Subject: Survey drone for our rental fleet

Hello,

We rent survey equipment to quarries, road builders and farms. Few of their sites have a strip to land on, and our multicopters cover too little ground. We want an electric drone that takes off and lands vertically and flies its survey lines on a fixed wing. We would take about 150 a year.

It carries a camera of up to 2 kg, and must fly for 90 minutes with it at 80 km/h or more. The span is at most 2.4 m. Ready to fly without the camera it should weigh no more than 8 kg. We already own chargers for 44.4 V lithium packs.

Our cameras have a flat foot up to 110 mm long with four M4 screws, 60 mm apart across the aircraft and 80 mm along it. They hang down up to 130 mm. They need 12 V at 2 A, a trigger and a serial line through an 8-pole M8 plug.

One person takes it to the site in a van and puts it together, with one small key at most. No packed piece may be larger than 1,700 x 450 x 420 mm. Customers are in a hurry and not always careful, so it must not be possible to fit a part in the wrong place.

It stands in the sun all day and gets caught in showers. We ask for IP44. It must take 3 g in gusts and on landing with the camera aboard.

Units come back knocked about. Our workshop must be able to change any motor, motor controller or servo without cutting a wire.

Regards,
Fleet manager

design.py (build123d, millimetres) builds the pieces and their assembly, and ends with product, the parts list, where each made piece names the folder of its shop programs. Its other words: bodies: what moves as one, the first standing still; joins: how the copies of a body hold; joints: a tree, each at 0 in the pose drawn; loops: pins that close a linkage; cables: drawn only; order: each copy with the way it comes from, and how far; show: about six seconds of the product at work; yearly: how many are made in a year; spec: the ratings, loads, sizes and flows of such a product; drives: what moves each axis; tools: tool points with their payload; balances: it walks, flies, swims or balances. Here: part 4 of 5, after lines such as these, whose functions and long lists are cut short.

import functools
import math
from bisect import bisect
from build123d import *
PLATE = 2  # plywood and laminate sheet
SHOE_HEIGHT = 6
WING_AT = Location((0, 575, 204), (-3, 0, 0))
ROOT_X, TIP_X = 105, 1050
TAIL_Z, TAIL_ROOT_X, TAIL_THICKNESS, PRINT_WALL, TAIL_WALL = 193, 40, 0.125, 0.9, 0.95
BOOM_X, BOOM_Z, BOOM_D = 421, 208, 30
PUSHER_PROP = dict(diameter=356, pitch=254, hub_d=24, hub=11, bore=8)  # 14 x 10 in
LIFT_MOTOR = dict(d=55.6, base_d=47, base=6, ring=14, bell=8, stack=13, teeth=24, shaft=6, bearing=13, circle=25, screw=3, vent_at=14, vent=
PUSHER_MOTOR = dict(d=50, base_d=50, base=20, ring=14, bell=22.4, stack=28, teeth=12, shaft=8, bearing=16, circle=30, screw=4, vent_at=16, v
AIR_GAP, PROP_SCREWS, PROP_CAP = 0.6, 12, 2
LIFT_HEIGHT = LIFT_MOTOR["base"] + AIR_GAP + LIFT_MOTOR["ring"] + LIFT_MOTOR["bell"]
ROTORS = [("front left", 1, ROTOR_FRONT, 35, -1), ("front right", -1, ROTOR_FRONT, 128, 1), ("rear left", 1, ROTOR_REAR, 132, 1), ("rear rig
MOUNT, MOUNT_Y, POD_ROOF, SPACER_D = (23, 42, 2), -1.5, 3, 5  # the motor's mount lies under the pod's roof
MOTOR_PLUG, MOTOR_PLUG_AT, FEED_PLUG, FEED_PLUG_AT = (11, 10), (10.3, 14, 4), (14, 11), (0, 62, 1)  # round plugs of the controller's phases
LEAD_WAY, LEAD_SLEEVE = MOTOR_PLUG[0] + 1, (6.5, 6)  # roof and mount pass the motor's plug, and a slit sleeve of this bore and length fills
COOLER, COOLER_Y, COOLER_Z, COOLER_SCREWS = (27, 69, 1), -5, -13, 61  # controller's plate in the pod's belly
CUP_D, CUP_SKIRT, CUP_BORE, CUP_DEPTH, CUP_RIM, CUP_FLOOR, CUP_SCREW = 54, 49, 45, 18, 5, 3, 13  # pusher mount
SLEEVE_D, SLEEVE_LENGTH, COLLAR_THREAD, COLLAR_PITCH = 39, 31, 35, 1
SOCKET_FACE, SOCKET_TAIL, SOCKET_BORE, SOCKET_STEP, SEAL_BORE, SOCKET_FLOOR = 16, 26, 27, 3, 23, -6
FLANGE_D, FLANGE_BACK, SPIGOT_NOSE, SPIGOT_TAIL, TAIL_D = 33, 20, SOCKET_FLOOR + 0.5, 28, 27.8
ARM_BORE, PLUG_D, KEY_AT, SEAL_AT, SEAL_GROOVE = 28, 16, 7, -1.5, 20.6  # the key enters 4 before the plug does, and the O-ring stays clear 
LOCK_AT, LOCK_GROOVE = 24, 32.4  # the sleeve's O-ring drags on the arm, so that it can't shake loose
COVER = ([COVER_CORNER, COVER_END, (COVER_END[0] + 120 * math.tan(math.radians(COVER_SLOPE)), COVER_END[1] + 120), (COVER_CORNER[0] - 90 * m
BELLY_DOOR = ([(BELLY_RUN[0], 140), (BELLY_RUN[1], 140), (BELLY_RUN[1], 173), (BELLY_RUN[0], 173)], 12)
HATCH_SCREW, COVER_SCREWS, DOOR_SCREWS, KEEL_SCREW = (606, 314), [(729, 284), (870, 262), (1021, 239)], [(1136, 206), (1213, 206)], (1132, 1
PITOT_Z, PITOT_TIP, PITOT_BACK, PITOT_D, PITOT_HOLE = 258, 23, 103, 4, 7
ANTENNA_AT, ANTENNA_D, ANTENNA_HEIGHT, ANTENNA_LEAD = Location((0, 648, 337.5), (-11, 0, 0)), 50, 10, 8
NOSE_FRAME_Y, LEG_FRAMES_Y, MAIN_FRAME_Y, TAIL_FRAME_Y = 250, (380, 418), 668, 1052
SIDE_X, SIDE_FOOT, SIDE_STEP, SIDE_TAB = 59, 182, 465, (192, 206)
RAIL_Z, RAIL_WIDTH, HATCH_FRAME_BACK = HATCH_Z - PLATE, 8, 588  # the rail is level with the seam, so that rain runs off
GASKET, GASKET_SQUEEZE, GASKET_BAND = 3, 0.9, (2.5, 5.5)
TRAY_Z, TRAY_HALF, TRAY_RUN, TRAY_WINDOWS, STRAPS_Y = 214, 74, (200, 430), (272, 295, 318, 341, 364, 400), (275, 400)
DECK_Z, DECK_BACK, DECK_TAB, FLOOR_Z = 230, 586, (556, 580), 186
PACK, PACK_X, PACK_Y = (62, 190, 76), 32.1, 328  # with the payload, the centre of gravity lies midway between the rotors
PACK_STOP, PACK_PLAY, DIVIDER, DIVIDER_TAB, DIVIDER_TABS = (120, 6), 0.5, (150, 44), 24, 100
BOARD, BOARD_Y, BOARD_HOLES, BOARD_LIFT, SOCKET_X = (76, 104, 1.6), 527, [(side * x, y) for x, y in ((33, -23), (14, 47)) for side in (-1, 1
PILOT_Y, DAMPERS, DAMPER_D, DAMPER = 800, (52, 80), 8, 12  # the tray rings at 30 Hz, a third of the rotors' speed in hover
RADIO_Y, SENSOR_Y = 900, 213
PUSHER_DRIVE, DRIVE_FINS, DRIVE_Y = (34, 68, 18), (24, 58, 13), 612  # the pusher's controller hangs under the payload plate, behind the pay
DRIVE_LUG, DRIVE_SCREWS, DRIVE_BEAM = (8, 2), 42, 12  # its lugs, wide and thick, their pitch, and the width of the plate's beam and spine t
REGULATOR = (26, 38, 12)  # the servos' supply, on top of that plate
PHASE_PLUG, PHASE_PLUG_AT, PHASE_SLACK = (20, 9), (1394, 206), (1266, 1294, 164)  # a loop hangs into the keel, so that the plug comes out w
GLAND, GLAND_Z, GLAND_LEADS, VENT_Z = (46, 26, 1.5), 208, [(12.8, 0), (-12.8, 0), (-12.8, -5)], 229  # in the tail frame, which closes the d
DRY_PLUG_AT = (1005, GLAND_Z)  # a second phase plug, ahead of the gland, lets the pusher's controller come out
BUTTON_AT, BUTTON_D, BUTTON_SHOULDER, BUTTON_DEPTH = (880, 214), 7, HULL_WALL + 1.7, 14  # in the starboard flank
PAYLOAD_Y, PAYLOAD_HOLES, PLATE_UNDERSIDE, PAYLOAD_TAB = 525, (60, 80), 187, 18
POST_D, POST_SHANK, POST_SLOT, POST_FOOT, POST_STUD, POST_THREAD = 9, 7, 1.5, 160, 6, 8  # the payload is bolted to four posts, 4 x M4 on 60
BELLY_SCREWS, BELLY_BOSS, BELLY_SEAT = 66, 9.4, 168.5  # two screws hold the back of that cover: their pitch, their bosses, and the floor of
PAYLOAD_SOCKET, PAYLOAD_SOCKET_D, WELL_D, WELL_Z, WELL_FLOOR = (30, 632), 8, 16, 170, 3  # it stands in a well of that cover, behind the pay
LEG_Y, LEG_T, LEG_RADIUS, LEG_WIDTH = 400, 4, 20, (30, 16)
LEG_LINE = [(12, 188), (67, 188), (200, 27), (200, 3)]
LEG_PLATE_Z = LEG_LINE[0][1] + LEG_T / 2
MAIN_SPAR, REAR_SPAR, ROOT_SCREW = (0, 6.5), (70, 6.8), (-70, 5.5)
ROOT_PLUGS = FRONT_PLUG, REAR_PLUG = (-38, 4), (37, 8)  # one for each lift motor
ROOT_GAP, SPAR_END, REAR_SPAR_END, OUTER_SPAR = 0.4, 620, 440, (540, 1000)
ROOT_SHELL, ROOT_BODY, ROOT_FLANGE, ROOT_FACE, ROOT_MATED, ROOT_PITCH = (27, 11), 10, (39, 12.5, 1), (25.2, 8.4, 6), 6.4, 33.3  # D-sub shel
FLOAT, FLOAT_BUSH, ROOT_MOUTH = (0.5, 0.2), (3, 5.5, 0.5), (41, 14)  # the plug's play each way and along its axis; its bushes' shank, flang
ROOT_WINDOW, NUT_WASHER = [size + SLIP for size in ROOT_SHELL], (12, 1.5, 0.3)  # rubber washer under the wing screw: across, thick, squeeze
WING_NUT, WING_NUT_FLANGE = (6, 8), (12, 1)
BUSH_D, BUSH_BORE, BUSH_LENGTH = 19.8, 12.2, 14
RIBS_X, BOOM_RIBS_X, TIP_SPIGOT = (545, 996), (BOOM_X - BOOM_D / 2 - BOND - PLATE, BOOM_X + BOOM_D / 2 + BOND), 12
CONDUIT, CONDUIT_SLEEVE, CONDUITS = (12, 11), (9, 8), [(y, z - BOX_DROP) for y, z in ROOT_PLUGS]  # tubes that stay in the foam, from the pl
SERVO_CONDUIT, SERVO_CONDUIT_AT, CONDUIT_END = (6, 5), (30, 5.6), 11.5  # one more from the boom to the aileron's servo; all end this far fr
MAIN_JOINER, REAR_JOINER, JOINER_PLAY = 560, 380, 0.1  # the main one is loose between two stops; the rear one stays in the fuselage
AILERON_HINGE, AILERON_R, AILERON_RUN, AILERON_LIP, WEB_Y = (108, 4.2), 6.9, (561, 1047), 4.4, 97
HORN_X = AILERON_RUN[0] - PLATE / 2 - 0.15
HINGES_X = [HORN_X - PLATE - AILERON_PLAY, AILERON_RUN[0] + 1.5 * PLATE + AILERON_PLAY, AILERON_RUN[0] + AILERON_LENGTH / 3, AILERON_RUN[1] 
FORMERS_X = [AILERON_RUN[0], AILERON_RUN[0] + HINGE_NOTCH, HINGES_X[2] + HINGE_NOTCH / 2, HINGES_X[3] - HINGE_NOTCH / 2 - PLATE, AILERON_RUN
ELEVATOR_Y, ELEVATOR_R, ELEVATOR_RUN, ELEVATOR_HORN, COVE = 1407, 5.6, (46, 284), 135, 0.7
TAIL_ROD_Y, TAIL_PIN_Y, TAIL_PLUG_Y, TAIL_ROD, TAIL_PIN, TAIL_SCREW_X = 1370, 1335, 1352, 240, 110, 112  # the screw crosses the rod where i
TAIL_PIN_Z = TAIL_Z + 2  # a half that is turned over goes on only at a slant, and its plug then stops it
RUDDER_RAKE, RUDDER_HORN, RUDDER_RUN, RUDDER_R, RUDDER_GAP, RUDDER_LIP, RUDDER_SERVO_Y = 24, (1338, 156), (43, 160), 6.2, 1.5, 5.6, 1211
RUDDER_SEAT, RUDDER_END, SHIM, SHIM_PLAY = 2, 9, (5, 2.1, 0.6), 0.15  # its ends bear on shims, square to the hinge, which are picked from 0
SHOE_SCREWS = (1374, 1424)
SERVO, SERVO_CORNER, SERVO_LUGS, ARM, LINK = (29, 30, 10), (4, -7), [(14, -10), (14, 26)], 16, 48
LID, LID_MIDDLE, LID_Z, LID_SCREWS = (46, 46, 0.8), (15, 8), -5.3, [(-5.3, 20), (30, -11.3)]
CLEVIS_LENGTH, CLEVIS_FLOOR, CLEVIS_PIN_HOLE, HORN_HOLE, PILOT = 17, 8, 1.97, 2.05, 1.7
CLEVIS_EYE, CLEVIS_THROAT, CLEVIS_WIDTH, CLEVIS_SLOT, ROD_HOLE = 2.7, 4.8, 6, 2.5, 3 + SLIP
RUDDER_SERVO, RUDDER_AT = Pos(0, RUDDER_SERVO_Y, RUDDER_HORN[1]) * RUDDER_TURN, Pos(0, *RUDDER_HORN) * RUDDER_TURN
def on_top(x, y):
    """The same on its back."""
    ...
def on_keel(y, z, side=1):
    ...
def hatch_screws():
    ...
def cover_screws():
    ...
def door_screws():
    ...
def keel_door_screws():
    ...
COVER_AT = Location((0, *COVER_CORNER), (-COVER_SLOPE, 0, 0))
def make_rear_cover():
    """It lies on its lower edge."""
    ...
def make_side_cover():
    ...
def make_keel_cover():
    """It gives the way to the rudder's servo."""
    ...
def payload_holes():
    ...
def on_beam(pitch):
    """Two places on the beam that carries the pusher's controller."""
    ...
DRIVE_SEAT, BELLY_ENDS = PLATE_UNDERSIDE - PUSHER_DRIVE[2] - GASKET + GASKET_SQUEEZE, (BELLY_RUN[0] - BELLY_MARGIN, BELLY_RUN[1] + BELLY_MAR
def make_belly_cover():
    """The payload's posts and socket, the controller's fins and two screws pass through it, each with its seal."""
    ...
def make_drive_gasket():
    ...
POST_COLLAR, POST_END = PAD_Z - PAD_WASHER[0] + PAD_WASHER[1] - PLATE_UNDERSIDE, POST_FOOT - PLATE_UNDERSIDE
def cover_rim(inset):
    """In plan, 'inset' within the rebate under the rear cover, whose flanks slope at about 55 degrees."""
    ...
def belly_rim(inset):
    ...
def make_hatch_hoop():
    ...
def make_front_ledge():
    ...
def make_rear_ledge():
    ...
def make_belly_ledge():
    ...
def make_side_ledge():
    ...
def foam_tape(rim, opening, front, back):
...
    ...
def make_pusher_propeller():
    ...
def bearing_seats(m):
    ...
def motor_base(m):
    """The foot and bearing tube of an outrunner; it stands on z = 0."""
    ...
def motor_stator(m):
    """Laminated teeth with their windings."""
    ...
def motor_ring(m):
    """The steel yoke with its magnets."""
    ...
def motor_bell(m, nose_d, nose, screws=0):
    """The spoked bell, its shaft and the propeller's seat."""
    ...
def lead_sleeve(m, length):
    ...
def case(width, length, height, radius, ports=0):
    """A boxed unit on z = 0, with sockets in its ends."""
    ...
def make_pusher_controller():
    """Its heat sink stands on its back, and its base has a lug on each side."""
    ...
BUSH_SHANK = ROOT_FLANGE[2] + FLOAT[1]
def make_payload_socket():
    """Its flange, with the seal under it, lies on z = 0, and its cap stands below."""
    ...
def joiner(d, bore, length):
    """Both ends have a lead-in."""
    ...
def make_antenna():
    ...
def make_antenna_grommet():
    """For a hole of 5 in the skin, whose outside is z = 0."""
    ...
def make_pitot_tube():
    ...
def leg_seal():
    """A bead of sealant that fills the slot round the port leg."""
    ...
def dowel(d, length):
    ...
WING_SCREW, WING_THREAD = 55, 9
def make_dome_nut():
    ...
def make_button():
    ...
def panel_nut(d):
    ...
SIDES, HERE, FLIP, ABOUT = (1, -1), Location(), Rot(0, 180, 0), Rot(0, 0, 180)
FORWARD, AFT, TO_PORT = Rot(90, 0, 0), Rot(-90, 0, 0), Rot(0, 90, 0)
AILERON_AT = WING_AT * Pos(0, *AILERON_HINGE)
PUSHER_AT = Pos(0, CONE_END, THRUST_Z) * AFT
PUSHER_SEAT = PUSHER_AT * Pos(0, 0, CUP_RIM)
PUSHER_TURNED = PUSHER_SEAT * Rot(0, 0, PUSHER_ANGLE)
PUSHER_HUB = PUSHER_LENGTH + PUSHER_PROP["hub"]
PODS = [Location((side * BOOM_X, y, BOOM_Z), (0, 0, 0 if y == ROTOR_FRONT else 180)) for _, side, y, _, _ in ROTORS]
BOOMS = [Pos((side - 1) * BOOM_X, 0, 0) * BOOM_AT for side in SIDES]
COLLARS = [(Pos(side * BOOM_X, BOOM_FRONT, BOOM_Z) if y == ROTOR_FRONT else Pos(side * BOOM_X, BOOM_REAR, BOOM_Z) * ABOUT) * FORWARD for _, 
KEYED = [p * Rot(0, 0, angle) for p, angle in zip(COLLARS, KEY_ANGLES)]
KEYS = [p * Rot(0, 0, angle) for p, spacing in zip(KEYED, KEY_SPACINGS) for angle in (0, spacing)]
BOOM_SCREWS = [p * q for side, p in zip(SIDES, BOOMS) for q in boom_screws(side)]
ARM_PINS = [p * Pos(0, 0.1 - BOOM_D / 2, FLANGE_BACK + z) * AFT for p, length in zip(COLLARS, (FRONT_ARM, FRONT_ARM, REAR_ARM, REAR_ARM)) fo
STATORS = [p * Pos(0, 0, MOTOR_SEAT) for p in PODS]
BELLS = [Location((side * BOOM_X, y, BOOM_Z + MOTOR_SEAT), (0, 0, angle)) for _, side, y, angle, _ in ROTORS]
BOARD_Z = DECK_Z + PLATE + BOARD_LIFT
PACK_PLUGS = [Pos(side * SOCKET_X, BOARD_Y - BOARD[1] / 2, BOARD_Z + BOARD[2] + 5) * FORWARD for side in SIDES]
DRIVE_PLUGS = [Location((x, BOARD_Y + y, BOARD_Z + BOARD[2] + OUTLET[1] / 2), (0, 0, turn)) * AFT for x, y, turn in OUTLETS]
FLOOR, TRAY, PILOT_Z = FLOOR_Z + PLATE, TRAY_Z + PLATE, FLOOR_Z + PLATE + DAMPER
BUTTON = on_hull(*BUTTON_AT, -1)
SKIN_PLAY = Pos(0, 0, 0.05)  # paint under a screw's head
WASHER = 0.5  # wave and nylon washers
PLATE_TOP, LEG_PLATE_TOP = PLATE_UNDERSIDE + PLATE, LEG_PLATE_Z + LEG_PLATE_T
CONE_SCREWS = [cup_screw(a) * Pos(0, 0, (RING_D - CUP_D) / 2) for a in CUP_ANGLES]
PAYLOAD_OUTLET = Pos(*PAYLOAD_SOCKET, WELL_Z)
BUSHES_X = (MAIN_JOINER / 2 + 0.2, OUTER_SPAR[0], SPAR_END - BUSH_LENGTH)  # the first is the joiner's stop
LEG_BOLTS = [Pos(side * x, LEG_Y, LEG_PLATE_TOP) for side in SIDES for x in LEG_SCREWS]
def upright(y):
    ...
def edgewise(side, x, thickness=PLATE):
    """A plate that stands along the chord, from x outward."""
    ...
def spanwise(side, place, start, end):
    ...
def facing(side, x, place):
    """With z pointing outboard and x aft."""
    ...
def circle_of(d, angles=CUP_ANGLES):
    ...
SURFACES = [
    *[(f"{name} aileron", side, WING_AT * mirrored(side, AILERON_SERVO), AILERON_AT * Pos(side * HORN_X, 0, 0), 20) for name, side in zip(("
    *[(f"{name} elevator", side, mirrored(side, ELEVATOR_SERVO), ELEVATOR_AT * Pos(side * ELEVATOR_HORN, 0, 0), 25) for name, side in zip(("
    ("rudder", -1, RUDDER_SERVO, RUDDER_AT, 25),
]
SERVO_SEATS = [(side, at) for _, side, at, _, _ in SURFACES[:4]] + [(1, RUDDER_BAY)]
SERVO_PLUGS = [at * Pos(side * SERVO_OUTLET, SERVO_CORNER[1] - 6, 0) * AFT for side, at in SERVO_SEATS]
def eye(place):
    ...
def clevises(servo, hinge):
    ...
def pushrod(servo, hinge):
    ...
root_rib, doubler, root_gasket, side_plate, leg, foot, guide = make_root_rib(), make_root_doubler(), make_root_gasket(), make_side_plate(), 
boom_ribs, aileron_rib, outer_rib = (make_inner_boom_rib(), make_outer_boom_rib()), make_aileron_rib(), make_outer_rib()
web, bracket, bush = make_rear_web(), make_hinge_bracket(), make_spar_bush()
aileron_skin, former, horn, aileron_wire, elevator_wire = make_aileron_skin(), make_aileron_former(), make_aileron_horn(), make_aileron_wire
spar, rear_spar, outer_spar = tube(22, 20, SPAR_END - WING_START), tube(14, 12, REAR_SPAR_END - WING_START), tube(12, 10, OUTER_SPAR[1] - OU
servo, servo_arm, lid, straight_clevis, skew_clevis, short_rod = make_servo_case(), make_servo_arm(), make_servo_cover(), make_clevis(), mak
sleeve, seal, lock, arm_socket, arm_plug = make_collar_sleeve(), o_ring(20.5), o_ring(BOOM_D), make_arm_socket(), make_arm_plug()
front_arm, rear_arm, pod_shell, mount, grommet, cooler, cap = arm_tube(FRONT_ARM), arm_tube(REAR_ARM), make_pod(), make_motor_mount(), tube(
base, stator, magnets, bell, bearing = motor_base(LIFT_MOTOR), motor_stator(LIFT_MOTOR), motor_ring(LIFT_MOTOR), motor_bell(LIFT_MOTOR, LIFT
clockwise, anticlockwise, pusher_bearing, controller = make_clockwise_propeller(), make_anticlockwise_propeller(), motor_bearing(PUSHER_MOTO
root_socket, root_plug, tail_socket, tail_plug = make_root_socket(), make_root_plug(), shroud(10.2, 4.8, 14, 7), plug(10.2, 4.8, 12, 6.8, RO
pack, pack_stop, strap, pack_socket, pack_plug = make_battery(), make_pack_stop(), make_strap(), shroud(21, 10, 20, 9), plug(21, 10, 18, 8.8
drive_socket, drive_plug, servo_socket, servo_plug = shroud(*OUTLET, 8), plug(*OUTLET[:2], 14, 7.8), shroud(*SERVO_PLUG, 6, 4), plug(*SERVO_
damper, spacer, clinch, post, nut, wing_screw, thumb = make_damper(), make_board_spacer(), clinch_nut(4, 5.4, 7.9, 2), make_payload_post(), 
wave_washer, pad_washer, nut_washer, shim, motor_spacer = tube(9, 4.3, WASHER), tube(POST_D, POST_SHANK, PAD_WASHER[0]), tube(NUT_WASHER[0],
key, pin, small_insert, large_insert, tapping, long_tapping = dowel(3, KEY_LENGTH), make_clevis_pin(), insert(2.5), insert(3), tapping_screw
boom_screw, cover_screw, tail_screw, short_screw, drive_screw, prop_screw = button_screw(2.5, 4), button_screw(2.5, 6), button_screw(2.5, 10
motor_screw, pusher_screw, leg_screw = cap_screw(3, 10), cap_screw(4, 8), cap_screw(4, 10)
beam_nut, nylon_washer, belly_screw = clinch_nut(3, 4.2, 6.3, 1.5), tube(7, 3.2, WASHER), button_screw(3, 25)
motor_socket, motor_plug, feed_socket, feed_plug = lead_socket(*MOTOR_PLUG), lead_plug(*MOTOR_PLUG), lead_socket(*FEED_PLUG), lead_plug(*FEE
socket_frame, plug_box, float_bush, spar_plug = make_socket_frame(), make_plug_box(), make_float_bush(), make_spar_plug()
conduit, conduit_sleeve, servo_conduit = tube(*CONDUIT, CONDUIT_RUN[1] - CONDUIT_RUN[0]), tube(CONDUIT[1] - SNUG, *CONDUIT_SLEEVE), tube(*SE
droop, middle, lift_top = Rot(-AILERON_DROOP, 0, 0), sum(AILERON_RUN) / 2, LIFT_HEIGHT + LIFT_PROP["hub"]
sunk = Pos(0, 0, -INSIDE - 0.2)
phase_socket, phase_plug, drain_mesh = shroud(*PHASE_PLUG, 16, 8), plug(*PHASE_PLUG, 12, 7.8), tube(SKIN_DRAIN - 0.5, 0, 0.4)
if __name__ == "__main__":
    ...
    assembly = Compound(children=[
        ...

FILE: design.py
        upright(HATCH_FRAME_BACK - PLATE - 1) * make_hatch_wall(),  # Hatch wall-1
        Pos(0, HOOK_Y, RAIL_Z) * make_hatch_tongue(),  # Hatch tongue-1
        Pos(0, 0, HATCH_FRAME_Z - GASKET) * make_hatch_gasket(),  # Hatch gasket-1
        HERE * make_hatch_hoop(),  # Hatch hoop-1
        Pos(0, 0, RAIL_Z) * make_hatch_rail(),  # Hatch rail-1
        *[p * sunk * large_insert for p in hatch_screws()],  # Hatch insert
        *[p * SKIN_PLAY * thumb for p in hatch_screws()],  # Thumb screw
        COVER_AT * make_rear_cover(),  # Rear cover-1
        HERE * make_front_ledge(),  # Front ledge-1
        HERE * make_rear_ledge(),  # Rear ledge-1
        HERE * foam_tape(cover_rim, COVER, 700, 1050),  # Cover seal-1
        HERE * make_side_cover(),  # Side cover-1
        HERE * make_side_ledge(),  # Side ledge-1
        *[p * sunk * small_insert for p in cover_screws() + door_screws()],  # Cover insert
        *[p * SKIN_PLAY * cover_screw for p in cover_screws() + door_screws()],  # Cover screw
        HERE * make_belly_cover(),  # Belly cover-1
        HERE * make_belly_ledge(),  # Belly ledge-1
        HERE * foam_tape(belly_rim, BELLY_DOOR, *BELLY_ENDS),  # Belly seal-1
        Pos(0, 0, PLATE_UNDERSIDE) * make_payload_plate(),  # Payload plate-1
        *[Pos(x, y, PLATE_TOP) * clinch for x, y in payload_holes()],  # Clinch nut
        *[Pos(x, y, PLATE_TOP) * beam_nut for x, y in on_beam(DRIVE_SCREWS) + on_beam(BELLY_SCREWS)],  # Beam nut
        *[Pos(x, y, BELLY_SEAT) * FLIP * nylon_washer for x, y in on_beam(BELLY_SCREWS)],  # Belly screw washer
        *[Pos(x, y, BELLY_SEAT - WASHER) * FLIP * belly_screw for x, y in on_beam(BELLY_SCREWS)],  # Belly screw
        *[Pos(x, y, PLATE_UNDERSIDE + POST_COLLAR) * pad_washer for x, y in payload_holes()],  # Belly washer
        *[Pos(x, y, PLATE_UNDERSIDE) * post for x, y in payload_holes()],  # Payload post
        PAYLOAD_OUTLET * make_payload_socket(),  # Payload socket-1
        PAYLOAD_OUTLET * Pos(0, 0, WELL_FLOOR) * panel_nut(PAYLOAD_SOCKET_D),  # Payload socket nut-1
        HERE * make_pitot_fairing(),  # Pitot fairing-1
        Pos(0, PITOT_BACK, PITOT_Z) * FORWARD * make_pitot_tube(),  # Pitot tube-1
        HERE * make_antenna_seat(),  # Antenna seat-1
        on_top(ANTENNA_LEAD, ANTENNA_AT.position.Y) * make_antenna_grommet(),  # Antenna grommet-1
        ANTENNA_AT * make_antenna(),  # Satellite antenna-1
        upright(NOSE_FRAME_Y) * make_nose_frame(),  # Nose frame-1
        upright(LEG_FRAMES_Y[0]) * make_front_leg_frame(),  # Front leg frame-1
        upright(LEG_FRAMES_Y[1]) * make_rear_leg_frame(),  # Rear leg frame-1
        upright(MAIN_FRAME_Y) * make_main_frame(),  # Main frame-1
        upright(TAIL_FRAME_Y) * make_tail_frame(),  # Tail frame-1
        Pos(0, TAIL_FRAME_Y, GLAND_Z) * FORWARD * make_cable_gland(),  # Cable gland-1
        Pos(0, TAIL_FRAME_Y, VENT_Z) * FORWARD * tube(12, 0, 0.4),  # Vent-1
        *[edgewise(s, SIDE_X) * side_plate for s in SIDES],  # Side plate
        Pos(0, LEG_Y, LEG_PLATE_Z) * make_leg_plate(),  # Leg plate-1
        *[Pos(0, LEG_Y, 0) * turn * leg for turn in (HERE, ABOUT)],  # Leg
        HERE * leg_seal(),  # Port leg seal-1
        HERE * mirror(leg_seal(), Plane.YZ),  # Starboard leg seal-1
        *[Pos(s * LEG_LINE[-1][0], LEG_Y, 0) * foot for s in SIDES],  # Foot
        *[p * wave_washer for p in LEG_BOLTS],  # Leg washer
        *[p * Pos(0, 0, WASHER) * leg_screw for p in LEG_BOLTS],  # Leg screw
        Pos(0, 0, TRAY_Z) * make_battery_tray(),  # Battery tray-1
        *[Pos(0, PACK_Y + s * ((PACK[1] + PACK_STOP[1]) / 2 + PACK_PLAY), TRAY) * pack_stop for s in SIDES],  # Pack stop
        Pos(0, PACK_Y, TRAY) * edgewise(1, -PLATE / 2) * make_pack_divider(),  # Pack divider-1
        *[Pos(s * PACK_X, PACK_Y, TRAY) * pack for s in SIDES],  # Battery
        *[Pos(0, y, TRAY_Z + (PACK[2] + PLATE) / 2) * strap for y in STRAPS_Y],  # Strap
        Pos(0, SENSOR_Y, TRAY) * case(22, 20, 9, 2),  # Airspeed sensor-1
        Pos(0, 0, DECK_Z) * make_power_deck(),  # Power deck-1
        *[Pos(x, BOARD_Y + y, DECK_Z + PLATE) * spacer for x, y in BOARD_HOLES],  # Board spacer
        Pos(0, BOARD_Y, BOARD_Z) * make_power_board(),  # Power board-1
        *[p * short_screw for x, y in BOARD_HOLES for p in (Pos(x, BOARD_Y + y, DECK_Z) * FLIP, Pos(x, BOARD_Y + y, BOARD_Z + BOARD[2]))],  # Board screw
        *[p * pack_socket for p in PACK_PLUGS],  # Pack socket
        *[p * pack_plug for p in PACK_PLUGS],  # Pack plug
        *[p * drive_socket for p in DRIVE_PLUGS],  # Drive socket
        *[p * drive_plug for p in DRIVE_PLUGS],  # Drive plug
        BUTTON * make_button(),  # Arming button-1
        BUTTON * Pos(0, 0, -BUTTON_SHOULDER) * tube(9.5, BUTTON_D, 2),  # Button seal-1
        BUTTON * SKIN_PLAY * panel_nut(BUTTON_D),  # Button nut-1
        Pos(0, 0, FLOOR_Z) * make_equipment_deck(),  # Equipment deck-1
        *[Pos(x, y, FLOOR) * damper for x, y in dampers()],  # Damper
        Pos(0, PILOT_Y, PILOT_Z) * make_autopilot_tray(),  # Autopilot tray-1
        *[p * short_screw for x, y in dampers() for p in (Pos(x, y, FLOOR_Z) * FLIP, Pos(x, y, PILOT_Z + PLATE))],  # Damper screw
        Pos(0, PILOT_Y, PILOT_Z + PLATE) * case(44, 85, 13, 3, ports=5),  # Autopilot-1
        Pos(0, RADIO_Y, FLOOR) * case(32, 54, 12, 2, ports=2),  # Radio-1
        Pos(0, DRIVE_Y, PLATE_UNDERSIDE) * FLIP * make_pusher_controller(),  # Pusher controller-1
        Pos(0, DRIVE_Y, DRIVE_SEAT) * make_drive_gasket(),  # Drive gasket-1
        *[Pos(x, y, PLATE_UNDERSIDE - DRIVE_LUG[1]) * FLIP * drive_screw for x, y in on_beam(DRIVE_SCREWS)],  # Controller screw
        Pos(0, PAYLOAD_Y, PLATE_TOP) * case(*REGULATOR, 2),  # Servo regulator-1
        *[WING_AT * edgewise(s, DOUBLER_X) * doubler for s in SIDES],  # Root doubler
        *[WING_AT * edgewise(s, DOUBLER_X + PLATE, GASKET) * root_gasket for s in SIDES],  # Root gasket
        *[WING_AT * spanwise(s, ROOT_SCREW, SIDE_X, WING_START) * guide for s in SIDES],  # Stud guide
        *[WING_AT * facing(s, DOUBLER_X, place) * FLIP * socket_frame for s in SIDES for place in ROOT_PLUGS],  # Socket frame
        *[WING_AT * facing(s, DOUBLER_X + PLATE, place) * root_socket for s in SIDES for place in ROOT_PLUGS],  # Root socket
        *[WING_AT * facing(s, DOUBLER_X + PLATE + ROOT_FLANGE[2], place) * long_tapping for s in SIDES for place in root_screws()],  # Root socket screw
        WING_AT * spanwise(1, MAIN_SPAR, -ROOT_X, ROOT_X) * tube(22, 20, 2 * ROOT_X),  # Main sleeve-1
        WING_AT * spanwise(1, MAIN_SPAR, -MAIN_JOINER / 2, 0) * joiner(20 - JOINER_PLAY, 18, MAIN_JOINER),  # Main joiner-1
        WING_AT * spanwise(1, REAR_SPAR, -REAR_JOINER / 2, 0) * joiner(12 - JOINER_PLAY, 10, REAR_JOINER),  # Rear joiner-1
        WING_AT * make_port_upper_skin(),  # Port upper skin-1
        WING_AT * make_port_lower_skin(),  # Port lower skin-1
        WING_AT * make_starboard_upper_skin(),  # Starboard upper skin-1
        WING_AT * make_starboard_lower_skin(),  # Starboard lower skin-1
        WING_AT * make_port_wing_tip(),  # Port wing tip-1
        WING_AT * make_starboard_wing_tip(),  # Starboard wing tip-1
        WING_AT * wing_lining(),  # Port wing lining-1
        WING_AT * mirror(wing_lining(), Plane.YZ),  # Starboard wing lining-1
        WING_AT * wing_tape(),  # Port wing tape-1
        WING_AT * mirror(wing_tape(), Plane.YZ),  # Starboard wing tape-1
        WING_AT * inner_foam(),  # Port inner foam-1
        WING_AT * mirror(inner_foam(), Plane.YZ),  # Starboard inner foam-1
        WING_AT * outer_foam(),  # Port outer foam-1
        WING_AT * mirror(outer_foam(), Plane.YZ),  # Starboard outer foam-1
        *[WING_AT * spanwise(s, MAIN_SPAR, WING_START, SPAR_END) * spar for s in SIDES],  # Main spar
        *[WING_AT * spanwise(s, REAR_SPAR, WING_START, REAR_SPAR_END) * rear_spar for s in SIDES],  # Rear spar
        *[WING_AT * spanwise(s, MAIN_SPAR, *OUTER_SPAR) * outer_spar for s in SIDES],  # Outer spar
        *[WING_AT * spanwise(s, MAIN_SPAR, x, x + BUSH_LENGTH) * bush for s in SIDES for x in BUSHES_X],  # Spar bush
        *[WING_AT * edgewise(s, WING_START) * root_rib for s in SIDES],  # Root rib
        *[WING_AT * edgewise(s, BOOM_RIBS_X[0]) * boom_ribs[0] for s in SIDES],  # Inner boom rib
        *[WING_AT * edgewise(s, BOOM_RIBS_X[1]) * boom_ribs[1] for s in SIDES],  # Outer boom rib
        *[WING_AT * edgewise(s, RIBS_X[0]) * aileron_rib for s in SIDES],  # Aileron rib
        *[WING_AT * edgewise(s, RIBS_X[1]) * outer_rib for s in SIDES],  # Outer rib
        *[WING_AT * p * web for p in (upright(WEB_Y), Pos(0, WEB_Y, 0) * ABOUT * Plane.XZ.location)],  # Rear web
        *[WING_AT * boxed(s, place) * plug_box for s in SIDES for place in ROOT_PLUGS],  # Plug box
        *[WING_AT * facing(s, BOX_X + BOX_SEAT, place) * FLIP * root_plug for s in SIDES for place in ROOT_PLUGS],  # Root plug
        *[WING_AT * facing(s, BOX_X + BOX_SEAT, place) * FLIP * float_bush for s in SIDES for place in root_screws()],  # Float bush
        *[WING_AT * facing(s, BOX_X + BOX_SEAT - BUSH_SHANK - FLOAT_BUSH[2], place) * FLIP * tapping for s in SIDES for place in root_screws()],  # Root plug screw
        *[WING_AT * spanwise(s, place, *CONDUIT_RUN) * conduit for s in SIDES for place in CONDUITS],  # Conduit
        *[WING_AT * facing(s, CONDUIT_RUN[1] + 0.5, place) * FLIP * conduit_sleeve for s in SIDES for place in CONDUITS],  # Conduit sleeve
        *[WING_AT * spanwise(s, SERVO_CONDUIT_AT, *SERVO_CONDUIT_RUN) * servo_conduit for s in SIDES],  # Servo conduit
        *[WING_AT * facing(s, REAR_SPAR_END, REAR_SPAR) * spar_plug for s in SIDES],  # Spar plug
        *[WING_AT * facing(s, WING_START + PLATE, ROOT_SCREW) * nut for s in SIDES],  # Wing nut
        *[WING_AT * facing(s, SIDE_X - NUT_WASHER[1] + NUT_WASHER[2], ROOT_SCREW) * nut_washer for s in SIDES],  # Wing washer
        *[WING_AT * facing(s, SIDE_X - NUT_WASHER[1] + NUT_WASHER[2], ROOT_SCREW) * FLIP * wing_screw for s in SIDES],  # Wing screw
        BOOMS[0] * make_port_boom_centre(),  # Port boom centre-1
        BOOMS[1] * make_starboard_boom_centre(),  # Starboard boom centre-1
        WING_AT * nose_blend(),  # Port nose blend-1
        WING_AT * mirror(nose_blend(), Plane.YZ),  # Starboard nose blend-1
        WING_AT * tail_blend(),  # Port tail blend-1
        WING_AT * mirror(tail_blend(), Plane.YZ),  # Starboard tail blend-1
        *[p * boom_screw for p in BOOM_SCREWS],  # Boom screw
        *[p * q * drain_mesh for p in BOOMS for q in BOOM_DRAINS],  # Drain mesh
        *[AILERON_AT * edgewise(s, x - PLATE / 2) * bracket for s in SIDES for x in HINGES_X],  # Hinge bracket
        *[AILERON_AT * droop * Pos(s * middle, 0, 0) * turn * aileron_skin for s in SIDES for turn in (HERE, FLIP)],  # Aileron skin
        *[AILERON_AT * droop * edgewise(s, x) * former for s in SIDES for x in FORMERS_X],  # Aileron former
        *[AILERON_AT * edgewise(s, HORN_X - PLATE / 2) * horn for s in SIDES],  # Aileron horn
        *[AILERON_AT * facing(s, HINGES_X[0] - 2, (0, 0)) * aileron_wire for s in SIDES],  # Aileron wire
        WING_AT * make_port_servo_frame(),  # Port servo frame-1
        WING_AT * make_starboard_servo_frame(),  # Starboard servo frame-1
        HERE * make_tail_carrier(),  # Tail carrier-1
        Pos(0, TAIL_ROD_Y, TAIL_Z) * Plane.YZ.location * make_tail_rod(),  # Tail rod-1
        Pos(0, TAIL_ROD_Y - 5, TAIL_Z) * AFT * dowel(2, 10),  # Tail dowel-1
        facing(1, -TAIL_PIN / 2, (TAIL_PIN_Y, TAIL_PIN_Z)) * make_tail_pin(),  # Tail pin-1
        *[facing(s, TAIL_ROOT_X, (TAIL_PLUG_Y, TAIL_Z)) * tail_socket for s in SIDES],  # Tail socket
        *[facing(s, TAIL_ROOT_X, (TAIL_PLUG_Y, TAIL_Z)) * tail_plug for s in SIDES],  # Tail plug
        HERE * make_port_tailplane(),  # Port tailplane-1
        HERE * make_starboard_tailplane(),  # Starboard tailplane-1
        *[Pos(s * TAIL_SCREW_X, 0, 0) * TAIL_SCREW * tail_screw for s in SIDES],  # Tail screw
        HERE * make_port_elevator(),  # Port elevator-1
        HERE * make_starboard_elevator(),  # Starboard elevator-1
        *[facing(s, TAIL_START + 0.6, (ELEVATOR_Y, TAIL_Z)) * elevator_wire for s in SIDES],  # Elevator wire
        HERE * make_rudder_post(),  # Rudder post-1
        HERE * make_rudder(),  # Rudder-1
        *[p * Pos(0, 0, SHIM_PLAY) * shim for p in rudder_seats()],  # Rudder shim
        Plane(on_hinge(SHOE_HEIGHT + 1), z_dir=on_hinge(1) - on_hinge(0)).location * make_rudder_wire(),  # Rudder wire-1
        HERE * make_rudder_servo_frame(),  # Rudder servo frame-1
        on_keel(*KEEL_SCREW) * SKIN_PLAY * tapping,  # Keel screw-1
        HERE * make_keel_cover(),  # Keel cover-1
        *[p * SKIN_PLAY * tapping for p in keel_door_screws()],  # Keel cover screw
        HERE * make_skid_shoe(),  # Skid shoe-1
        *[Pos(0, y, 3) * FLIP * long_tapping for y in SHOE_SCREWS],  # Shoe screw
        *[at * (HERE if s > 0 else FLIP) * servo for _, s, at, _, _ in SURFACES],  # Servo
        *[at * (HERE if s > 0 else ABOUT) * servo_arm for _, s, at, _, _ in SURFACES],  # Servo arm
        *[p * servo_socket for p in SERVO_PLUGS],  # Servo socket
        *[p * servo_plug for p in SERVO_PLUGS],  # Servo plug
        *[at * Pos(s * x, y, -1) * FLIP * tapping for s, at in SERVO_SEATS for x, y in SERVO_LUGS],  # Servo screw

        *[at * Pos(0, 0, LID_Z) * (Pos(0, 0, -LID[2]) if s > 0 else FLIP) * lid for _, s, at, _, _ in SURFACES[:4]],  # Servo cover
        *[at * Pos(s * x, y, LID_Z - LID[2]) * FLIP * tapping for _, s, at, _, _ in SURFACES[:4] for x, y in LID_SCREWS],  # Servo cover screw
        *[p * straight_clevis for _, _, at, hinge, _ in SURFACES[:4] for p in clevises(at, hinge)],  # Clevis
        *[p * skew_clevis for p in clevises(RUDDER_SERVO, RUDDER_AT)],  # Rudder clevis
        *[p * TO_PORT * Pos(0, 0, -CLEVIS_WIDTH / 2) * pin for _, _, at, hinge, _ in SURFACES for p in clevises(at, hinge)],  # Clevis pin
        *[pushrod(at, hinge) * short_rod for _, _, at, hinge, _ in SURFACES[:4]],  # Pushrod
        pushrod(RUDDER_SERVO, RUDDER_AT) * tube(3, 0, RUDDER_HORN[0] - RUDDER_SERVO_Y - 2 * CLEVIS_FLOOR - 0.2),  # Rudder pushrod-1
        KEYED[0] * make_front_left_socket(),  # Front left socket-1
        KEYED[1] * make_front_right_socket(),  # Front right socket-1
        KEYED[2] * make_rear_left_socket(),  # Rear left socket-1
        KEYED[3] * make_rear_right_socket(),  # Rear right socket-1
        KEYED[0] * make_front_left_spigot(),  # Front left spigot-1
        KEYED[1] * make_front_right_spigot(),  # Front right spigot-1
        KEYED[2] * make_rear_left_spigot(),  # Rear left spigot-1
        KEYED[3] * make_rear_right_spigot(),  # Rear right spigot-1
        *[p * sleeve for p in COLLARS],  # Collar sleeve
        *[p * Pos(0, 0, SEAL_AT) * seal for p in COLLARS],  # Collar seal
        *[p * Pos(0, 0, LOCK_AT) * lock for p in COLLARS],  # Collar lock
        *[p * Pos(SOCKET_BORE / 2 - KEY_LENGTH / 2, 0, KEY_AT) * TO_PORT * key for p in KEYS],  # Collar key
        *[p * arm_socket for p in KEYED],  # Arm socket
        *[p * arm_plug for p in KEYED],  # Arm plug
        *[p * Pos(0, 0, FLANGE_BACK) * front_arm for p in COLLARS[:2]],  # Front arm
        *[p * Pos(0, 0, FLANGE_BACK) * rear_arm for p in COLLARS[2:]],  # Rear arm
        *[p * key for p in ARM_PINS],  # Arm pin
        *[p * pod_shell for p in PODS],  # Pod
        *[p * Pos(0, 0, -POD_ROOF) * q * motor_spacer for p in STATORS for q in circle_of(LIFT_MOTOR["circle"])],  # Motor spacer
        *[p * Pos(0, 0, -POD_ROOF - MOUNT[2]) * mount for p in STATORS],  # Motor mount
        *[p * Pos(0, -LIFT_MOTOR["vent_at"], -LEAD_SLEEVE[1]) * grommet for p in STATORS],  # Lead sleeve
        *[p * Pos(0, 0, -POD_ROOF - MOUNT[2]) * q * FLIP * motor_screw for p in STATORS for q in circle_of(LIFT_MOTOR["circle"])],  # Motor screw
        *[p * Pos(0, COOLER_Y, COOLER_Z - COOLER[2]) * cooler for p in PODS],  # Cooling plate
        *[p * Pos(0, COOLER_Y, COOLER_Z) * controller for p in PODS],  # Lift controller
        *[p * Pos(MOTOR_PLUG_AT) * FORWARD * motor_socket for p in PODS],  # Motor socket
        *[p * Pos(MOTOR_PLUG_AT) * FORWARD * motor_plug for p in PODS],  # Motor plug
        *[p * Pos(FEED_PLUG_AT) * FORWARD * feed_socket for p in PODS],  # Feed socket
        *[p * Pos(FEED_PLUG_AT) * FORWARD * feed_plug for p in PODS],  # Feed plug
        *[p * Pos(x, y, COOLER_Z - COOLER[2]) * FLIP * tapping for p in PODS for x, y in cooler_screws()],  # Cooling plate screw
        *[p * base for p in STATORS],  # Lift motor base
        *[p * stator for p in STATORS],  # Lift motor stator
        *[p * Pos(0, 0, z) * bearing for p in STATORS for z in bearing_seats(LIFT_MOTOR)],  # Lift motor bearing
        *[p * magnets for p in BELLS],  # Lift motor magnet ring
        *[p * bell for p in BELLS],  # Lift motor bell
        *[p * Pos(0, 0, LIFT_HEIGHT) * clockwise for p, rotor in zip(BELLS, ROTORS) if rotor[4] < 0],  # Clockwise propeller
        *[p * Pos(0, 0, LIFT_HEIGHT) * anticlockwise for p, rotor in zip(BELLS, ROTORS) if rotor[4] > 0],  # Anticlockwise propeller
        *[p * Pos(0, 0, lift_top) * cap for p in BELLS],  # Propeller cap
        *[p * Pos(0, 0, lift_top + PROP_CAP) * q * prop_screw for p in BELLS for q in circle_of(PROP_SCREWS, (0, 180))],  # Propeller screw
        PUSHER_AT * make_cone_ring(),  # Cone ring-1
        PUSHER_AT * make_pusher_mount(),  # Pusher mount-1
        *[Pos(0, *place) * AFT * phase_socket for place in (PHASE_PLUG_AT, DRY_PLUG_AT)],  # Phase socket
        *[Pos(0, *place) * AFT * phase_plug for place in (PHASE_PLUG_AT, DRY_PLUG_AT)],  # Phase plug
        PUSHER_SEAT * Pos(0, -PUSHER_MOTOR["vent_at"], -CUP_FLOOR) * lead_sleeve(PUSHER_MOTOR, CUP_FLOOR),  # Pusher lead sleeve-1
        *[p * short_screw for p in CONE_SCREWS],  # Cone screw
        *[PUSHER_SEAT * Pos(0, 0, -CUP_FLOOR) * q * FLIP * pusher_screw for q in circle_of(PUSHER_MOTOR["circle"])],  # Pusher screw
        PUSHER_SEAT * motor_base(PUSHER_MOTOR),  # Pusher motor base-1
        PUSHER_SEAT * motor_stator(PUSHER_MOTOR),  # Pusher motor stator-1
        *[PUSHER_SEAT * Pos(0, 0, z) * pusher_bearing for z in bearing_seats(PUSHER_MOTOR)],  # Pusher motor bearing
        PUSHER_TURNED * motor_ring(PUSHER_MOTOR),  # Pusher motor magnet ring-1
        PUSHER_TURNED * motor_bell(PUSHER_MOTOR, PUSHER_PROP["bore"], PUSHER_PROP["hub"] + 10),  # Pusher motor bell-1
        PUSHER_TURNED * Pos(0, 0, PUSHER_HUB) * FLIP * make_pusher_propeller(),  # Pusher propeller-1
        PUSHER_TURNED * Pos(0, 0, PUSHER_HUB) * tube(16, 8.4, 1.6),  # Pusher washer-1
        PUSHER_TURNED * Pos(0, 0, PUSHER_HUB + 1.6) * make_dome_nut(),  # Pusher nut-1
    ])


# ---------------------------------------------------------------- The product

WHITE, LAMINATE, SILVER, BLACK = "#e6ecee paint", "#1d1f22 plastic", "aluminium", "black plastic"
PHENOLIC, ALLOY = "phenolic laminate", "aluminium 6061-T6"


def made(material, finish, *names, **more):
    return {n: {"folder": n.lower().replace(" ", "_"), "material": material, "finish": finish, **more} for n in names}


def standard(size, *names, **more):
    return {n: {"bought": size, **more} for n in names}


def unit(name, what, grams, finish, material="plastic", **more):
    return {name: {"bought": what, "grams": grams, "finish": finish, "material": material, **more}}


def carbon(name, d, bore, length, finish=LAMINATE):
    what = f"roll-wrapped carbon tube {d} x {bore} x {length:.0f}, plies at 0 and 45 degrees" if bore else f"pultruded carbon rod {d} x {length:.0f}"
    return unit(name, what, round(1.55e-3 * math.pi / 4 * (d * d - bore * bore) * length, 1), finish, "carbon fibre")


def both_wings(name, *more):
    return {**unit(f"Port {name}", *more), **unit(f"Starboard {name}", *more)}


def thread(male, d, pitch, start, end):
    return {"male": male, "d": d, "pitch": pitch, "from": list(start), "to": list(end)}


def tapped(d, pitch, places, low, high):
    return [thread(False, d, pitch, (p.position.X, p.position.Y, low), (p.position.X, p.position.Y, high)) for p in places]


def copies(name, *numbers):
    return [f"{name}-{k}" for k in numbers]


def share(name, k, each):
    """The copies that belong to the k-th of several like assemblies."""
    return copies(name, *range(each * (k - 1) + 1, each * k + 1))


def joined(how, ones, others):
    return [[a, b, how] for a in ones for b in others]


def put(what, way=None, travel=60, **more):
    step = {"put": [what] if isinstance(what, str) else list(what), **more}
    return {**step, "from": list(way), "travel": travel} if way is not None else step


def group(name, *steps):
    return {"group": name, "steps": list(steps)}


def each(names, places, travel=20):
    """Screws and inserts that come along their own axes."""
    return [put(n, Plane(p).z_dir, travel) for n, p in zip(names, places)]


LIFT, PUSH, SERVO_NAME = "brushless outrunner motor 5010, 210 rpm/V, 12S, 44 V 1250 W", "brushless outrunner motor 4128, 230 rpm/V, 12S, 44 V 1400 W", "thin wing servo 10 mm, metal gears 300:1, 7.4 V 1.5 A, 0.9 N m"
SEALANT = "polyurethane sealant, a bead from the cartridge"
FOAM_TAPE, GLASS_TAPE, WING_FOAM = "self-adhesive EPDM foam tape, 2 thick", "glass fibre tape 160 g/m2, laid in epoxy", "two-part rigid polyurethane foam 30 kg/m3, poured"
SEAM_TAPES, BOOM_RIBS = {"Nose tape": 2.4, "Belly tape": 1.6, "Spine tape": 1.1, "Keel tape": 1.5, "Fin tape": 0.7}, ("Inner boom rib", "Outer boom rib")  # grams
COLLAR_SOCKETS, COLLAR_SPIGOTS = [[f"{rotor[0].capitalize()} {half}" for rotor in ROTORS] for half in ("socket", "spigot")]
pieces = {
    **made("ASA", WHITE, "Port shell", "Starboard shell", "Hatch", "Rear cover", "Port upper skin", "Port lower skin", "Starboard upper skin", "Starboard lower skin", "Aileron skin", "Servo cover"),
    **made("PA12", WHITE, "Port wing tip", "Starboard wing tip", "Port tailplane", "Starboard tailplane", "Port elevator", "Starboard elevator", "Rudder", "Pod", "Side cover", "Keel cover", "Belly cover", "Pitot fairing"),
    **made("PA12", "white plastic", "Hatch tongue", "Hatch hoop", "Front ledge", "Rear ledge", "Belly ledge", "Side ledge", "Tail carrier", "Rudder post", "Port servo frame", "Starboard servo frame", "Rudder servo frame", "Skid shoe", "Plug box", "Socket frame"),
    **made("PA12", BLACK, "Clevis", "Antenna seat"),
    **made("plywood", "plywood", "Nose frame", "Main frame", "Tail frame", "Hatch frame", "Hatch wall", "Battery tray", "Pack stop", "Pack divider", "Power deck", "Equipment deck", "Autopilot tray"),
    **made("plywood", "plywood", *BOOM_RIBS, "Aileron rib", "Outer rib", "Rear web", "Aileron former"),
    **made("plywood", "dark grey paint", "Hatch rail"),
    **made(PHENOLIC, LAMINATE, "Front leg frame", "Rear leg frame", "Side plate", "Spar bush"),
    **made(PHENOLIC, WHITE, "Hinge bracket", "Aileron horn"),
    **made("foam", "dark grey foam", "Root gasket", "Drive gasket"),
    **made("rubber EPDM", "black rubber", "Cable gland"),
    **made("aluminium 7075-T6", "black paint", "Leg", "Root rib", "Root doubler"),
    **made("aluminium 7075-T6", SILVER, "Tail rod"),
    **made(ALLOY, SILVER, "Leg plate", "Stud guide", "Motor mount", "Cone ring"),
    **made(ALLOY, WHITE, "Port boom centre", "Starboard boom centre"),
    **made(ALLOY, SILVER, "Payload post", threads=[thread(True, 4, 0.7, (0, 0, POST_STUD), (0, 0, 1))]),
    **made(ALLOY, "#c9ccd0 anodised", "Propeller cap"),
    **made("aluminium 5052-H32", SILVER, "Payload plate", "Cooling plate"),
    **made(ALLOY, "#1f4f9c anodised", "Pusher mount"),
    **made(ALLOY, "black anodised", *COLLAR_SPIGOTS, "Rudder clevis"),
    **made(ALLOY, "black anodised", *COLLAR_SOCKETS, threads=[thread(True, COLLAR_THREAD, COLLAR_PITCH, (0, 0, SOCKET_FACE), (0, 0, 3))]),
    **made(ALLOY, "black anodised", "Collar sleeve", threads=[thread(False, COLLAR_THREAD, COLLAR_PITCH, (0, 0, SLEEVE_THREAD_START), (0, 0, SLEEVE_THREAD_END))]),
    **made("stainless steel 304", "stainless steel", "Aileron wire", "Elevator wire", "Rudder wire", "Tail pin"),
    **made("FR4", "green", "Power board"),
    **carbon("Main sleeve", 22, 20, 2 * ROOT_X), **carbon("Main joiner", 19.9, 18, MAIN_JOINER), **carbon("Rear joiner", 11.9, 10, REAR_JOINER),
    **carbon("Front arm", BOOM_D, ARM_BORE, FRONT_ARM, WHITE), **carbon("Rear arm", BOOM_D, ARM_BORE, REAR_ARM, WHITE),
    **carbon("Main spar", 22, 20, SPAR_END - WING_START), **carbon("Rear spar", 14, 12, REAR_SPAR_END - WING_START), **carbon("Outer spar", 12, 10, OUTER_SPAR[1] - OUTER_SPAR[0]),
    **carbon("Pushrod", 3, 0, LINK - 2 * CLEVIS_FLOOR), **carbon("Rudder pushrod", 3, 0, RUDDER_HORN[0] - RUDDER_SERVO_Y - 2 * CLEVIS_FLOOR),
    **{n: piece for name, grams in SEAM_TAPES.items() for n, piece in unit(name, GLASS_TAPE, grams, "#cfd8c8 plastic", "glass fibre").items()},
    **both_wings("wing tape", GLASS_TAPE, 5, "#cfd8c8 plastic", "glass fibre"),
    **both_wings("wing lining", "carbon fibre braided sleeve 200 g/m2, cured in epoxy on a tapered mandrel", 42, LAMINATE, "carbon fibre"),
    **both_wings("inner foam", WING_FOAM, 36, "#e8dfb8 foam", "foam"), **both_wings("outer foam", WING_FOAM, 39, "#e8dfb8 foam", "foam"),
    **both_wings("nose blend", SEALANT, 1.8, WHITE, "rubber"), **both_wings("tail blend", SEALANT, 6, WHITE, "rubber"),
    **unit("Conduit", f"ABS tube 12 x 11 x {CONDUIT_RUN[1] - CONDUIT_RUN[0]:.0f}", 4.1, "white plastic", "ABS"),
    **unit("Servo conduit", f"ABS tube 6 x 5 x {SERVO_CONDUIT_RUN[1] - SERVO_CONDUIT_RUN[0]:.0f}", 1, "white plastic", "ABS"),
    **unit("Conduit sleeve", "EPDM rubber cable sleeve 11 x 9 x 8", 0.3, "black rubber", "rubber"),
    **unit("Spar plug", "nylon end plug for a tube of 12 bore", 0.4, BLACK),
    **unit("Float bush", "flanged float-mount bush for D-sub, 3 x 2.3 x 1.2", 0.1, "stainless steel", "stainless steel"),
    **unit("Lift motor base", LIFT, 20, SILVER, "aluminium", threads=tapped(3, 0.5, circle_of(LIFT_MOTOR["circle"]), 0, LIFT_MOTOR["base"])),
    **unit("Lift motor stator", LIFT, 87, "copper", "steel"),
    **unit("Lift motor bearing", LIFT, 2.7, "stainless steel", "steel"),
    **unit("Lift motor magnet ring", LIFT, 42, "black paint", "steel"),
    **unit("Lift motor bell", LIFT, 20, SILVER, "aluminium", threads=tapped(3, 0.5, circle_of(PROP_SCREWS, (0, 180)), LIFT_HEIGHT, bearing_seats(LIFT_MOTOR)[1] + 6)),
    **unit("Pusher motor base", PUSH, 38, SILVER, "aluminium", threads=tapped(4, 0.7, circle_of(PUSHER_MOTOR["circle"]), 0, 7)),
    **unit("Pusher motor stator", PUSH, 145, "copper", "steel"),
    **unit("Pusher motor bearing", PUSH, 4, "stainless steel", "steel"),
    **unit("Pusher motor magnet ring", PUSH, 45, "black paint", "steel"),
    **unit("Pusher motor bell", PUSH, 64, SILVER, "aluminium", threads=[thread(True, 8, 1.25, (0, 0, PUSHER_HUB + 10), (0, 0, PUSHER_HUB - 2))]),
    **unit("Clockwise propeller", "carbon propeller 17 x 5.8 in, clockwise", 27, "#3b3e42 plastic", "carbon fibre"),
    **unit("Anticlockwise propeller", "carbon propeller 17 x 5.8 in, anticlockwise", 27, "#3b3e42 plastic", "carbon fibre"),
    **unit("Pusher propeller", "carbon pusher propeller 14 x 10 in", 26, LAMINATE, "carbon fibre"),
    **unit("Lift controller", "potted sensorless motor controller 12S 44 V 40 A", 24, BLACK),
    **unit("Pusher controller", "potted sensorless motor controller 12S 44 V 60 A with heat sink", 70, "black anodised", "aluminium"),
    **unit("Servo regulator", "potted step-down regulator 12S to 7.4 V, 10 A, 15 A peak", 18, BLACK),
    **unit("Servo", SERVO_NAME, 21, "#9c1c28 anodised", "aluminium"),
    **unit("Servo arm", SERVO_NAME, 2, "black anodised", "aluminium"),
    **unit("Battery", "lithium battery pack 12S 44.4 V 11 Ah, 100 A, with protection and thermistor", 1750, "#30425c plastic"),
    **unit("Strap", "hook-and-loop battery strap 20 x 500", 8, "black fabric", "fabric"),
    **unit("Autopilot", "autopilot module 5 V 2.5 W with two inertial sensors, barometer and 16 servo outputs", 36, "dark grey plastic"),
    **unit("Radio", "telemetry and control radio module 5 V 2 W with antenna", 24, "dark grey plastic"),
    **unit("Airspeed sensor", "differential pressure sensor module 5 V 0.1 W", 4, BLACK),
    **unit("Satellite antenna", "satellite receiver module with antenna and compass 5 V 0.5 W, 50 x 10", 28, "white plastic"),
    **unit("Pitot tube", "pitot-static tube 4 x 80", 4, "#2a2422 anodised", "aluminium"),
    **unit("Pack socket", "connector XT90PW, board socket, 90 A", 8, "yellow plastic"),
    **unit("Pack plug", "connector XT90-S, anti-spark plug, 90 A", 8, "yellow plastic"),
    **unit("Drive socket", "connector XT60PW, board socket, 45 A", 3.5, "yellow plastic"),
    **unit("Drive plug", "connector XT60, plug, 45 A", 3.5, "yellow plastic"),
    **unit("Phase socket", "connector, keyed motor socket, 3 poles, 50 A", 5, "yellow plastic"),
    **unit("Phase plug", "connector, keyed motor plug, 3 poles, 50 A", 5, "yellow plastic"),
    **unit("Motor socket", "connector, keyed round socket 11 across, 3 poles, 30 A", 1.6, "yellow plastic"),
    **unit("Motor plug", "connector, keyed round plug 11 across, 3 poles, 30 A", 1.6, "yellow plastic"),
    **unit("Feed socket", "connector, keyed round socket 14 across, 3 poles, 30 A", 2.5, "yellow plastic"),
    **unit("Feed plug", "connector, keyed round plug 14 across, 3 poles, 30 A", 2.5, "yellow plastic"),
    **unit("Servo socket", "connector, keyed miniature socket, 3 poles, 2 A", 0.2, "white plastic"),
    **unit("Servo plug", "connector, keyed miniature plug, 3 poles, 2 A", 0.2, "white plastic"),
    **unit("Payload socket", "connector M8 panel socket with cap, 8 poles of 1.5 A, IP67", 5, "nickel", "brass", threads=[thread(True, PAYLOAD_SOCKET_D, 0.5, (0, 0, 11), (0, 0, 2))]),
    **unit("Payload socket nut", "panel nut M8 x 0.5", 0.9, "nickel", "brass", threads=tapped(PAYLOAD_SOCKET_D, 0.5, [HERE], 0, 2)),
    **unit("Root socket", "connector D-sub 7W2 socket, 2 x 40 A and 5 signals", 10, "zinc steel"),
    **unit("Root plug", "connector D-sub 7W2 plug for float mounting, 2 x 40 A and 5 signals", 10, "zinc steel"),
    **unit("Arm socket", "connector MT60 socket, 3 poles, 30 A", 3, "yellow plastic"),
    **unit("Arm plug", "connector MT60 plug, 3 poles, 30 A", 4, "yellow plastic"),
    **unit("Tail socket", "servo connector socket, 3 poles, 3 A", 0.7, BLACK),
    **unit("Tail plug", "servo connector plug, 3 poles, 3 A", 0.6, BLACK),
    **unit("Foot", "rubber end cap for flat bar 16 x 4", 1.2, "black rubber", "rubber"),
    **unit("Port leg seal", SEALANT, 1, "white rubber", "rubber"), **unit("Starboard leg seal", SEALANT, 1, "white rubber", "rubber"),
    **unit("Cover seal", FOAM_TAPE, 0.8, "dark grey foam", "foam"), **unit("Belly seal", FOAM_TAPE, 0.6, "dark grey foam", "foam"),
    **unit("Hatch gasket", "self-adhesive soft polyurethane foam tape 3 x 3, 15 kPa at 30% squeeze", 1, "dark grey foam", "foam"),
    **unit("Vent", "membrane vent on a self-adhesive polyester ring, 12 across, IP67", 0.1, "white plastic"),
    **unit("Drain mesh", "woven stainless steel mesh disc 4.5 across, openings of 0.5", 0.02, "stainless steel", "stainless steel"),
    **unit("Wing screw", "captive knurled thumb screw M4 x 55", 8, "stainless steel", "stainless steel", threads=[thread(True, 4, 0.7, (0, 0, WING_THREAD - WING_SCREW), (0, 0, -WING_SCREW))]),
    **unit("Wing nut", "closed-end flanged bonding nut M4, 12 across", 2, "stainless steel", "stainless steel", threads=tapped(4, 0.7, [HERE], 0.2 - PLATE, WING_NUT[1] - 1)),
    **unit("Wing washer", "EPDM rubber washer 12 x 3 x 1.5", 0.2, "black rubber", "rubber"),
    **unit("Belly washer", "EPDM rubber washer 9 x 7 x 1", 0.05, "black rubber", "rubber"),
    **unit("Rudder shim", "PTFE shim washer 5 x 2.1, picked from a set of 0.1 to 1.1 in tenths", 0.02, "white plastic", "PTFE"),
    **unit("Motor spacer", "aluminium spacer 5 x 3.2 x 3", 0.1, SILVER, "aluminium"),
    **unit("Button seal", "EPDM rubber washer 9.5 x 7 x 2", 0.1, "black rubber", "rubber"),
    **unit("Clevis pin", "knurled-end pin 2 x 6", 0.15, "stainless steel", "stainless steel"),
    **unit("Antenna grommet", "EPDM rubber grommet, hole 5, cable 3", 0.1, "black rubber", "rubber"),
    **unit("Lead sleeve", "slit EPDM rubber cable sleeve 12.3 x 6.5 x 6", 0.6, "black rubber", "rubber"),
    **unit("Pusher lead sleeve", "rubber cable sleeve 12 x 10 x 3", 0.1, "black rubber", "rubber"),
    **unit("Damper", "silicone gel vibration mount 8 x 12, 0.4 N/mm, M3 both ends", 1.3, "#5d86b8 rubber", "silicone", threads=tapped(3, 0.5, [HERE], 0, 3.6) + tapped(3, 0.5, [HERE], DAMPER, DAMPER - 3.6)),
    **unit("Board spacer", "aluminium spacer M3 x 8, tapped through", 0.4, SILVER, "aluminium", threads=tapped(3, 0.5, [HERE], 0, BOARD_LIFT)),
    **unit("Thumb screw", "knurled thumb screw M3 x 7", 1.5, "blackened steel", "stainless steel", threads=[thread(True, 3, 0.5, (0, 0, 0), (0, 0, -7))]),
    **unit("Arming button", "sealed panel push-button switch M7, 30 V 0.5 A, IP67", 3, BLACK, threads=[thread(True, BUTTON_D, 0.75, (0, 0, 3), (0, 0, -BUTTON_SHOULDER))]),
    **unit("Button nut", "panel nut M7 x 0.75", 0.7, "zinc steel", "steel", threads=tapped(BUTTON_D, 0.75, [HERE], 0, 2)),
    **standard("ORING 20.5x1.5", "Collar seal"),
    **standard("ORING 30x1.5", "Collar lock"),
    **standard("ISO2338 3x6", "Collar key", "Arm pin"),
    **standard("ISO2338 2x10", "Tail dowel"),
    **standard("DIN137 M4", "Leg washer"),
    **standard("INSERT M3x4", "Hatch insert"),
    **standard("INSERT M2.5x4", "Cover insert"),
    **standard("CLINCH M4", "Clinch nut"),
    **standard("CLINCH M3", "Beam nut"),
    **standard("NYLON M3", "Belly screw washer"),
    # Screws in tapped metal are set in medium threadlocker, which is no piece
    **standard("ISO7380 M2.5x4", "Boom screw", finish="stainless steel"),
    **standard("ISO7380 M2.5x6", "Cover screw", finish="blackened steel"),
    **standard("ISO7380 M2.5x10", "Tail screw", finish="stainless steel"),
    **standard("ISO7380 M3x5", "Board screw", "Damper screw", "Cone screw", finish="blackened steel"),
    **standard("ISO7380 M3x6", "Controller screw", finish="stainless steel"),
    **standard("ISO7380 M3x14", "Propeller screw", finish="stainless steel"),
    **standard("ISO7380 M3x25", "Belly screw", finish="stainless steel"),
    **standard("ISO4762 M3x10", "Motor screw", finish="stainless steel"),
    **standard("ISO4762 M4x8", "Pusher screw", finish="stainless steel"),
    **standard("ISO4762 M4x10", "Leg screw", finish="stainless steel"),
    **standard("TAPPING 2.2x6.5", "Servo screw", "Servo cover screw", "Cooling plate screw", "Keel screw", "Keel cover screw", "Root plug screw", finish="stainless steel"),
    **standard("TAPPING 2.2x9.5", "Shoe screw", "Root socket screw", finish="stainless steel"),
    **standard("ISO7089 M8", "Pusher washer"),
    **standard("DIN1587 M8", "Pusher nut", finish="stainless steel"),
}

# Bodies, joints and drives
UP, DOWN, AHEAD, BEHIND, PORT, STARBOARD = (0, 0, 1), (0, 0, -1), (0, -1, 0), (0, 1, 0), (1, 0, 0), (-1, 0, 0)
PROPELLERS = ["Clockwise propeller-1", "Anticlockwise propeller-1", "Anticlockwise propeller-2", "Clockwise propeller-2"]
FLAPS = [[*share("Aileron skin", k, 2), *share("Aileron former", k, 5), f"Aileron horn-{k}"] for k in (1, 2)] + [["Port elevator-1"], ["Starboard elevator-1"], ["Rudder-1"]]
RODS = [[f"Pushrod-{k}", *share("Clevis", k, 2)] for k in (1, 2, 3, 4)] + [["Rudder pushrod-1", *copies("Rudder clevis", 1, 2)]]
bodies, joints, loops, drives, joins = {"airframe": ["Starboard shell-1"]}, [], [], [], []
for k, (name, side, y, _, hand) in enumerate(ROTORS, 1):
    name += " rotor"
    bodies[name] = [f"Lift motor bell-{k}", f"Lift motor magnet ring-{k}", PROPELLERS[k - 1], f"Propeller cap-{k}", *share("Propeller screw", k, 2)]
    joints.append({"name": name, "type": "hinge", "on": "airframe", "moves": name, "at": list(STATORS[k - 1].position), "axis": [0, 0, hand]})
    drives.append({"joint": name, "by": [f"Lift motor base-{k}", f"Lift motor bell-{k}"], "rated": 0.75, "peak": 1.35, "speed": 8100 * 6})
bodies["pusher"] = ["Pusher motor bell-1", "Pusher motor magnet ring-1", "Pusher propeller-1", "Pusher washer-1", "Pusher nut-1"]
joints.append({"name": "pusher", "type": "hinge", "on": "airframe", "moves": "pusher", "at": list(PUSHER_SEAT.position), "axis": [0, 1, 0]})
drives.append({"joint": "pusher", "by": ["Pusher motor base-1", "Pusher motor bell-1"], "rated": 0.6, "peak": 1.2, "speed": 8500 * 6})
for k, (name, side, servo_at, hinge_at, throw) in enumerate(SURFACES, 1):
    axis = list(Plane(hinge_at).x_dir)
    bodies.update({name: FLAPS[k - 1], f"{name} servo": [f"Servo arm-{k}"], f"{name} rod": RODS[k - 1] + share("Clevis pin", k, 2)})
    joints += [
        {"name": name, "type": "hinge", "on": "airframe", "moves": name, "at": list(hinge_at.position), "axis": axis, "range": [-throw, throw]},
        {"name": f"{name} servo", "type": "hinge", "on": "airframe", "moves": f"{name} servo", "at": list(servo_at.position), "axis": axis},
        {"name": f"{name} rod", "type": "hinge", "on": f"{name} servo", "moves": f"{name} rod", "at": list(eye(servo_at)), "axis": axis},
    ]
    loops.append({"between": [f"{name} rod", name], "at": list(eye(hinge_at)), "axis": axis})
    drives.append({"joint": name, "by": [f"Servo-{k}", f"Servo arm-{k}"], "rated": 0.5, "peak": 0.9, "speed": 500})
    joins += joined("glue", RODS[k - 1][:1], RODS[k - 1][1:]) + [[a, b, "press"] for a, b in zip(share("Clevis pin", k, 2), RODS[k - 1][1:])]

# Joins
SHELLS, SIDE_PLATES, PLATE_NUTS = ["Port shell-1", "Starboard shell-1"], copies("Side plate", 1, 2), copies("Clinch nut", 1, 2, 3, 4) + copies("Beam nut", 1, 2, 3, 4)
joins += joined("glue", SHELLS[:1], [SHELLS[1], "Side ledge-1", "Rudder servo frame-1", "Root doubler-1"]) + joined("glue", SHELLS[1:], ["Root doubler-2"])
joins += joined("glue", SHELLS, [f"{n}-1" for n in ("Nose frame", "Front leg frame", "Rear leg frame", "Main frame", "Tail frame", "Equipment deck", "Hatch rail", "Hatch hoop", "Front ledge", "Rear ledge", "Belly ledge", "Tail carrier", "Rudder post", "Cone ring", "Pitot fairing", "Antenna seat", *SEAM_TAPES)])
joins += joined("glue", SIDE_PLATES, [f"{n}-1" for n in ("Rear leg frame", "Main frame", "Power deck", "Payload plate", "Main sleeve", "Rear joiner")]) + joined("glue", copies("Root doubler", 1, 2), ["Main sleeve-1", "Rear joiner-1"])
joins += joined("glue", ["Leg plate-1", "Hatch rail-1", "Battery tray-1"], ["Front leg frame-1", "Rear leg frame-1"]) + joined("glue", ["Nose frame-1"], ["Hatch rail-1", "Battery tray-1"]) + joined("glue", [*copies("Pack stop", 1, 2), "Pack divider-1"], ["Battery tray-1"])
joins += joined("glue", ["Equipment deck-1"], ["Main frame-1", "Tail frame-1"]) + joined("glue", ["Tail frame-1"], ["Cable gland-1", "Vent-1"]) + [["Hatch rail-1", "Hatch hoop-1", "glue"]]
joins += joined("glue", ["Hatch-1"], ["Hatch frame-1", "Hatch wall-1"]) + joined("glue", ["Hatch frame-1"], ["Hatch wall-1", "Hatch tongue-1", "Hatch gasket-1"])
joins += joined("glue", ["Cover seal-1"], ["Front ledge-1", "Rear ledge-1"]) + [["Front ledge-1", "Rear ledge-1", "glue"], ["Belly seal-1", "Belly ledge-1", "glue"], ["Drive gasket-1", "Belly cover-1", "glue"]]
joins += joined("glue", ["Tail carrier-1"], ["Tail rod-1", "Tail dowel-1", "Tail pin-1", *copies("Tail socket", 1, 2)])
joins += [[a + "-1", b + "-1", "glue"] for a, b in (("Pitot tube", "Pitot fairing"), ("Rudder wire", "Rudder post"), ("Pusher lead sleeve", "Pusher mount"))]
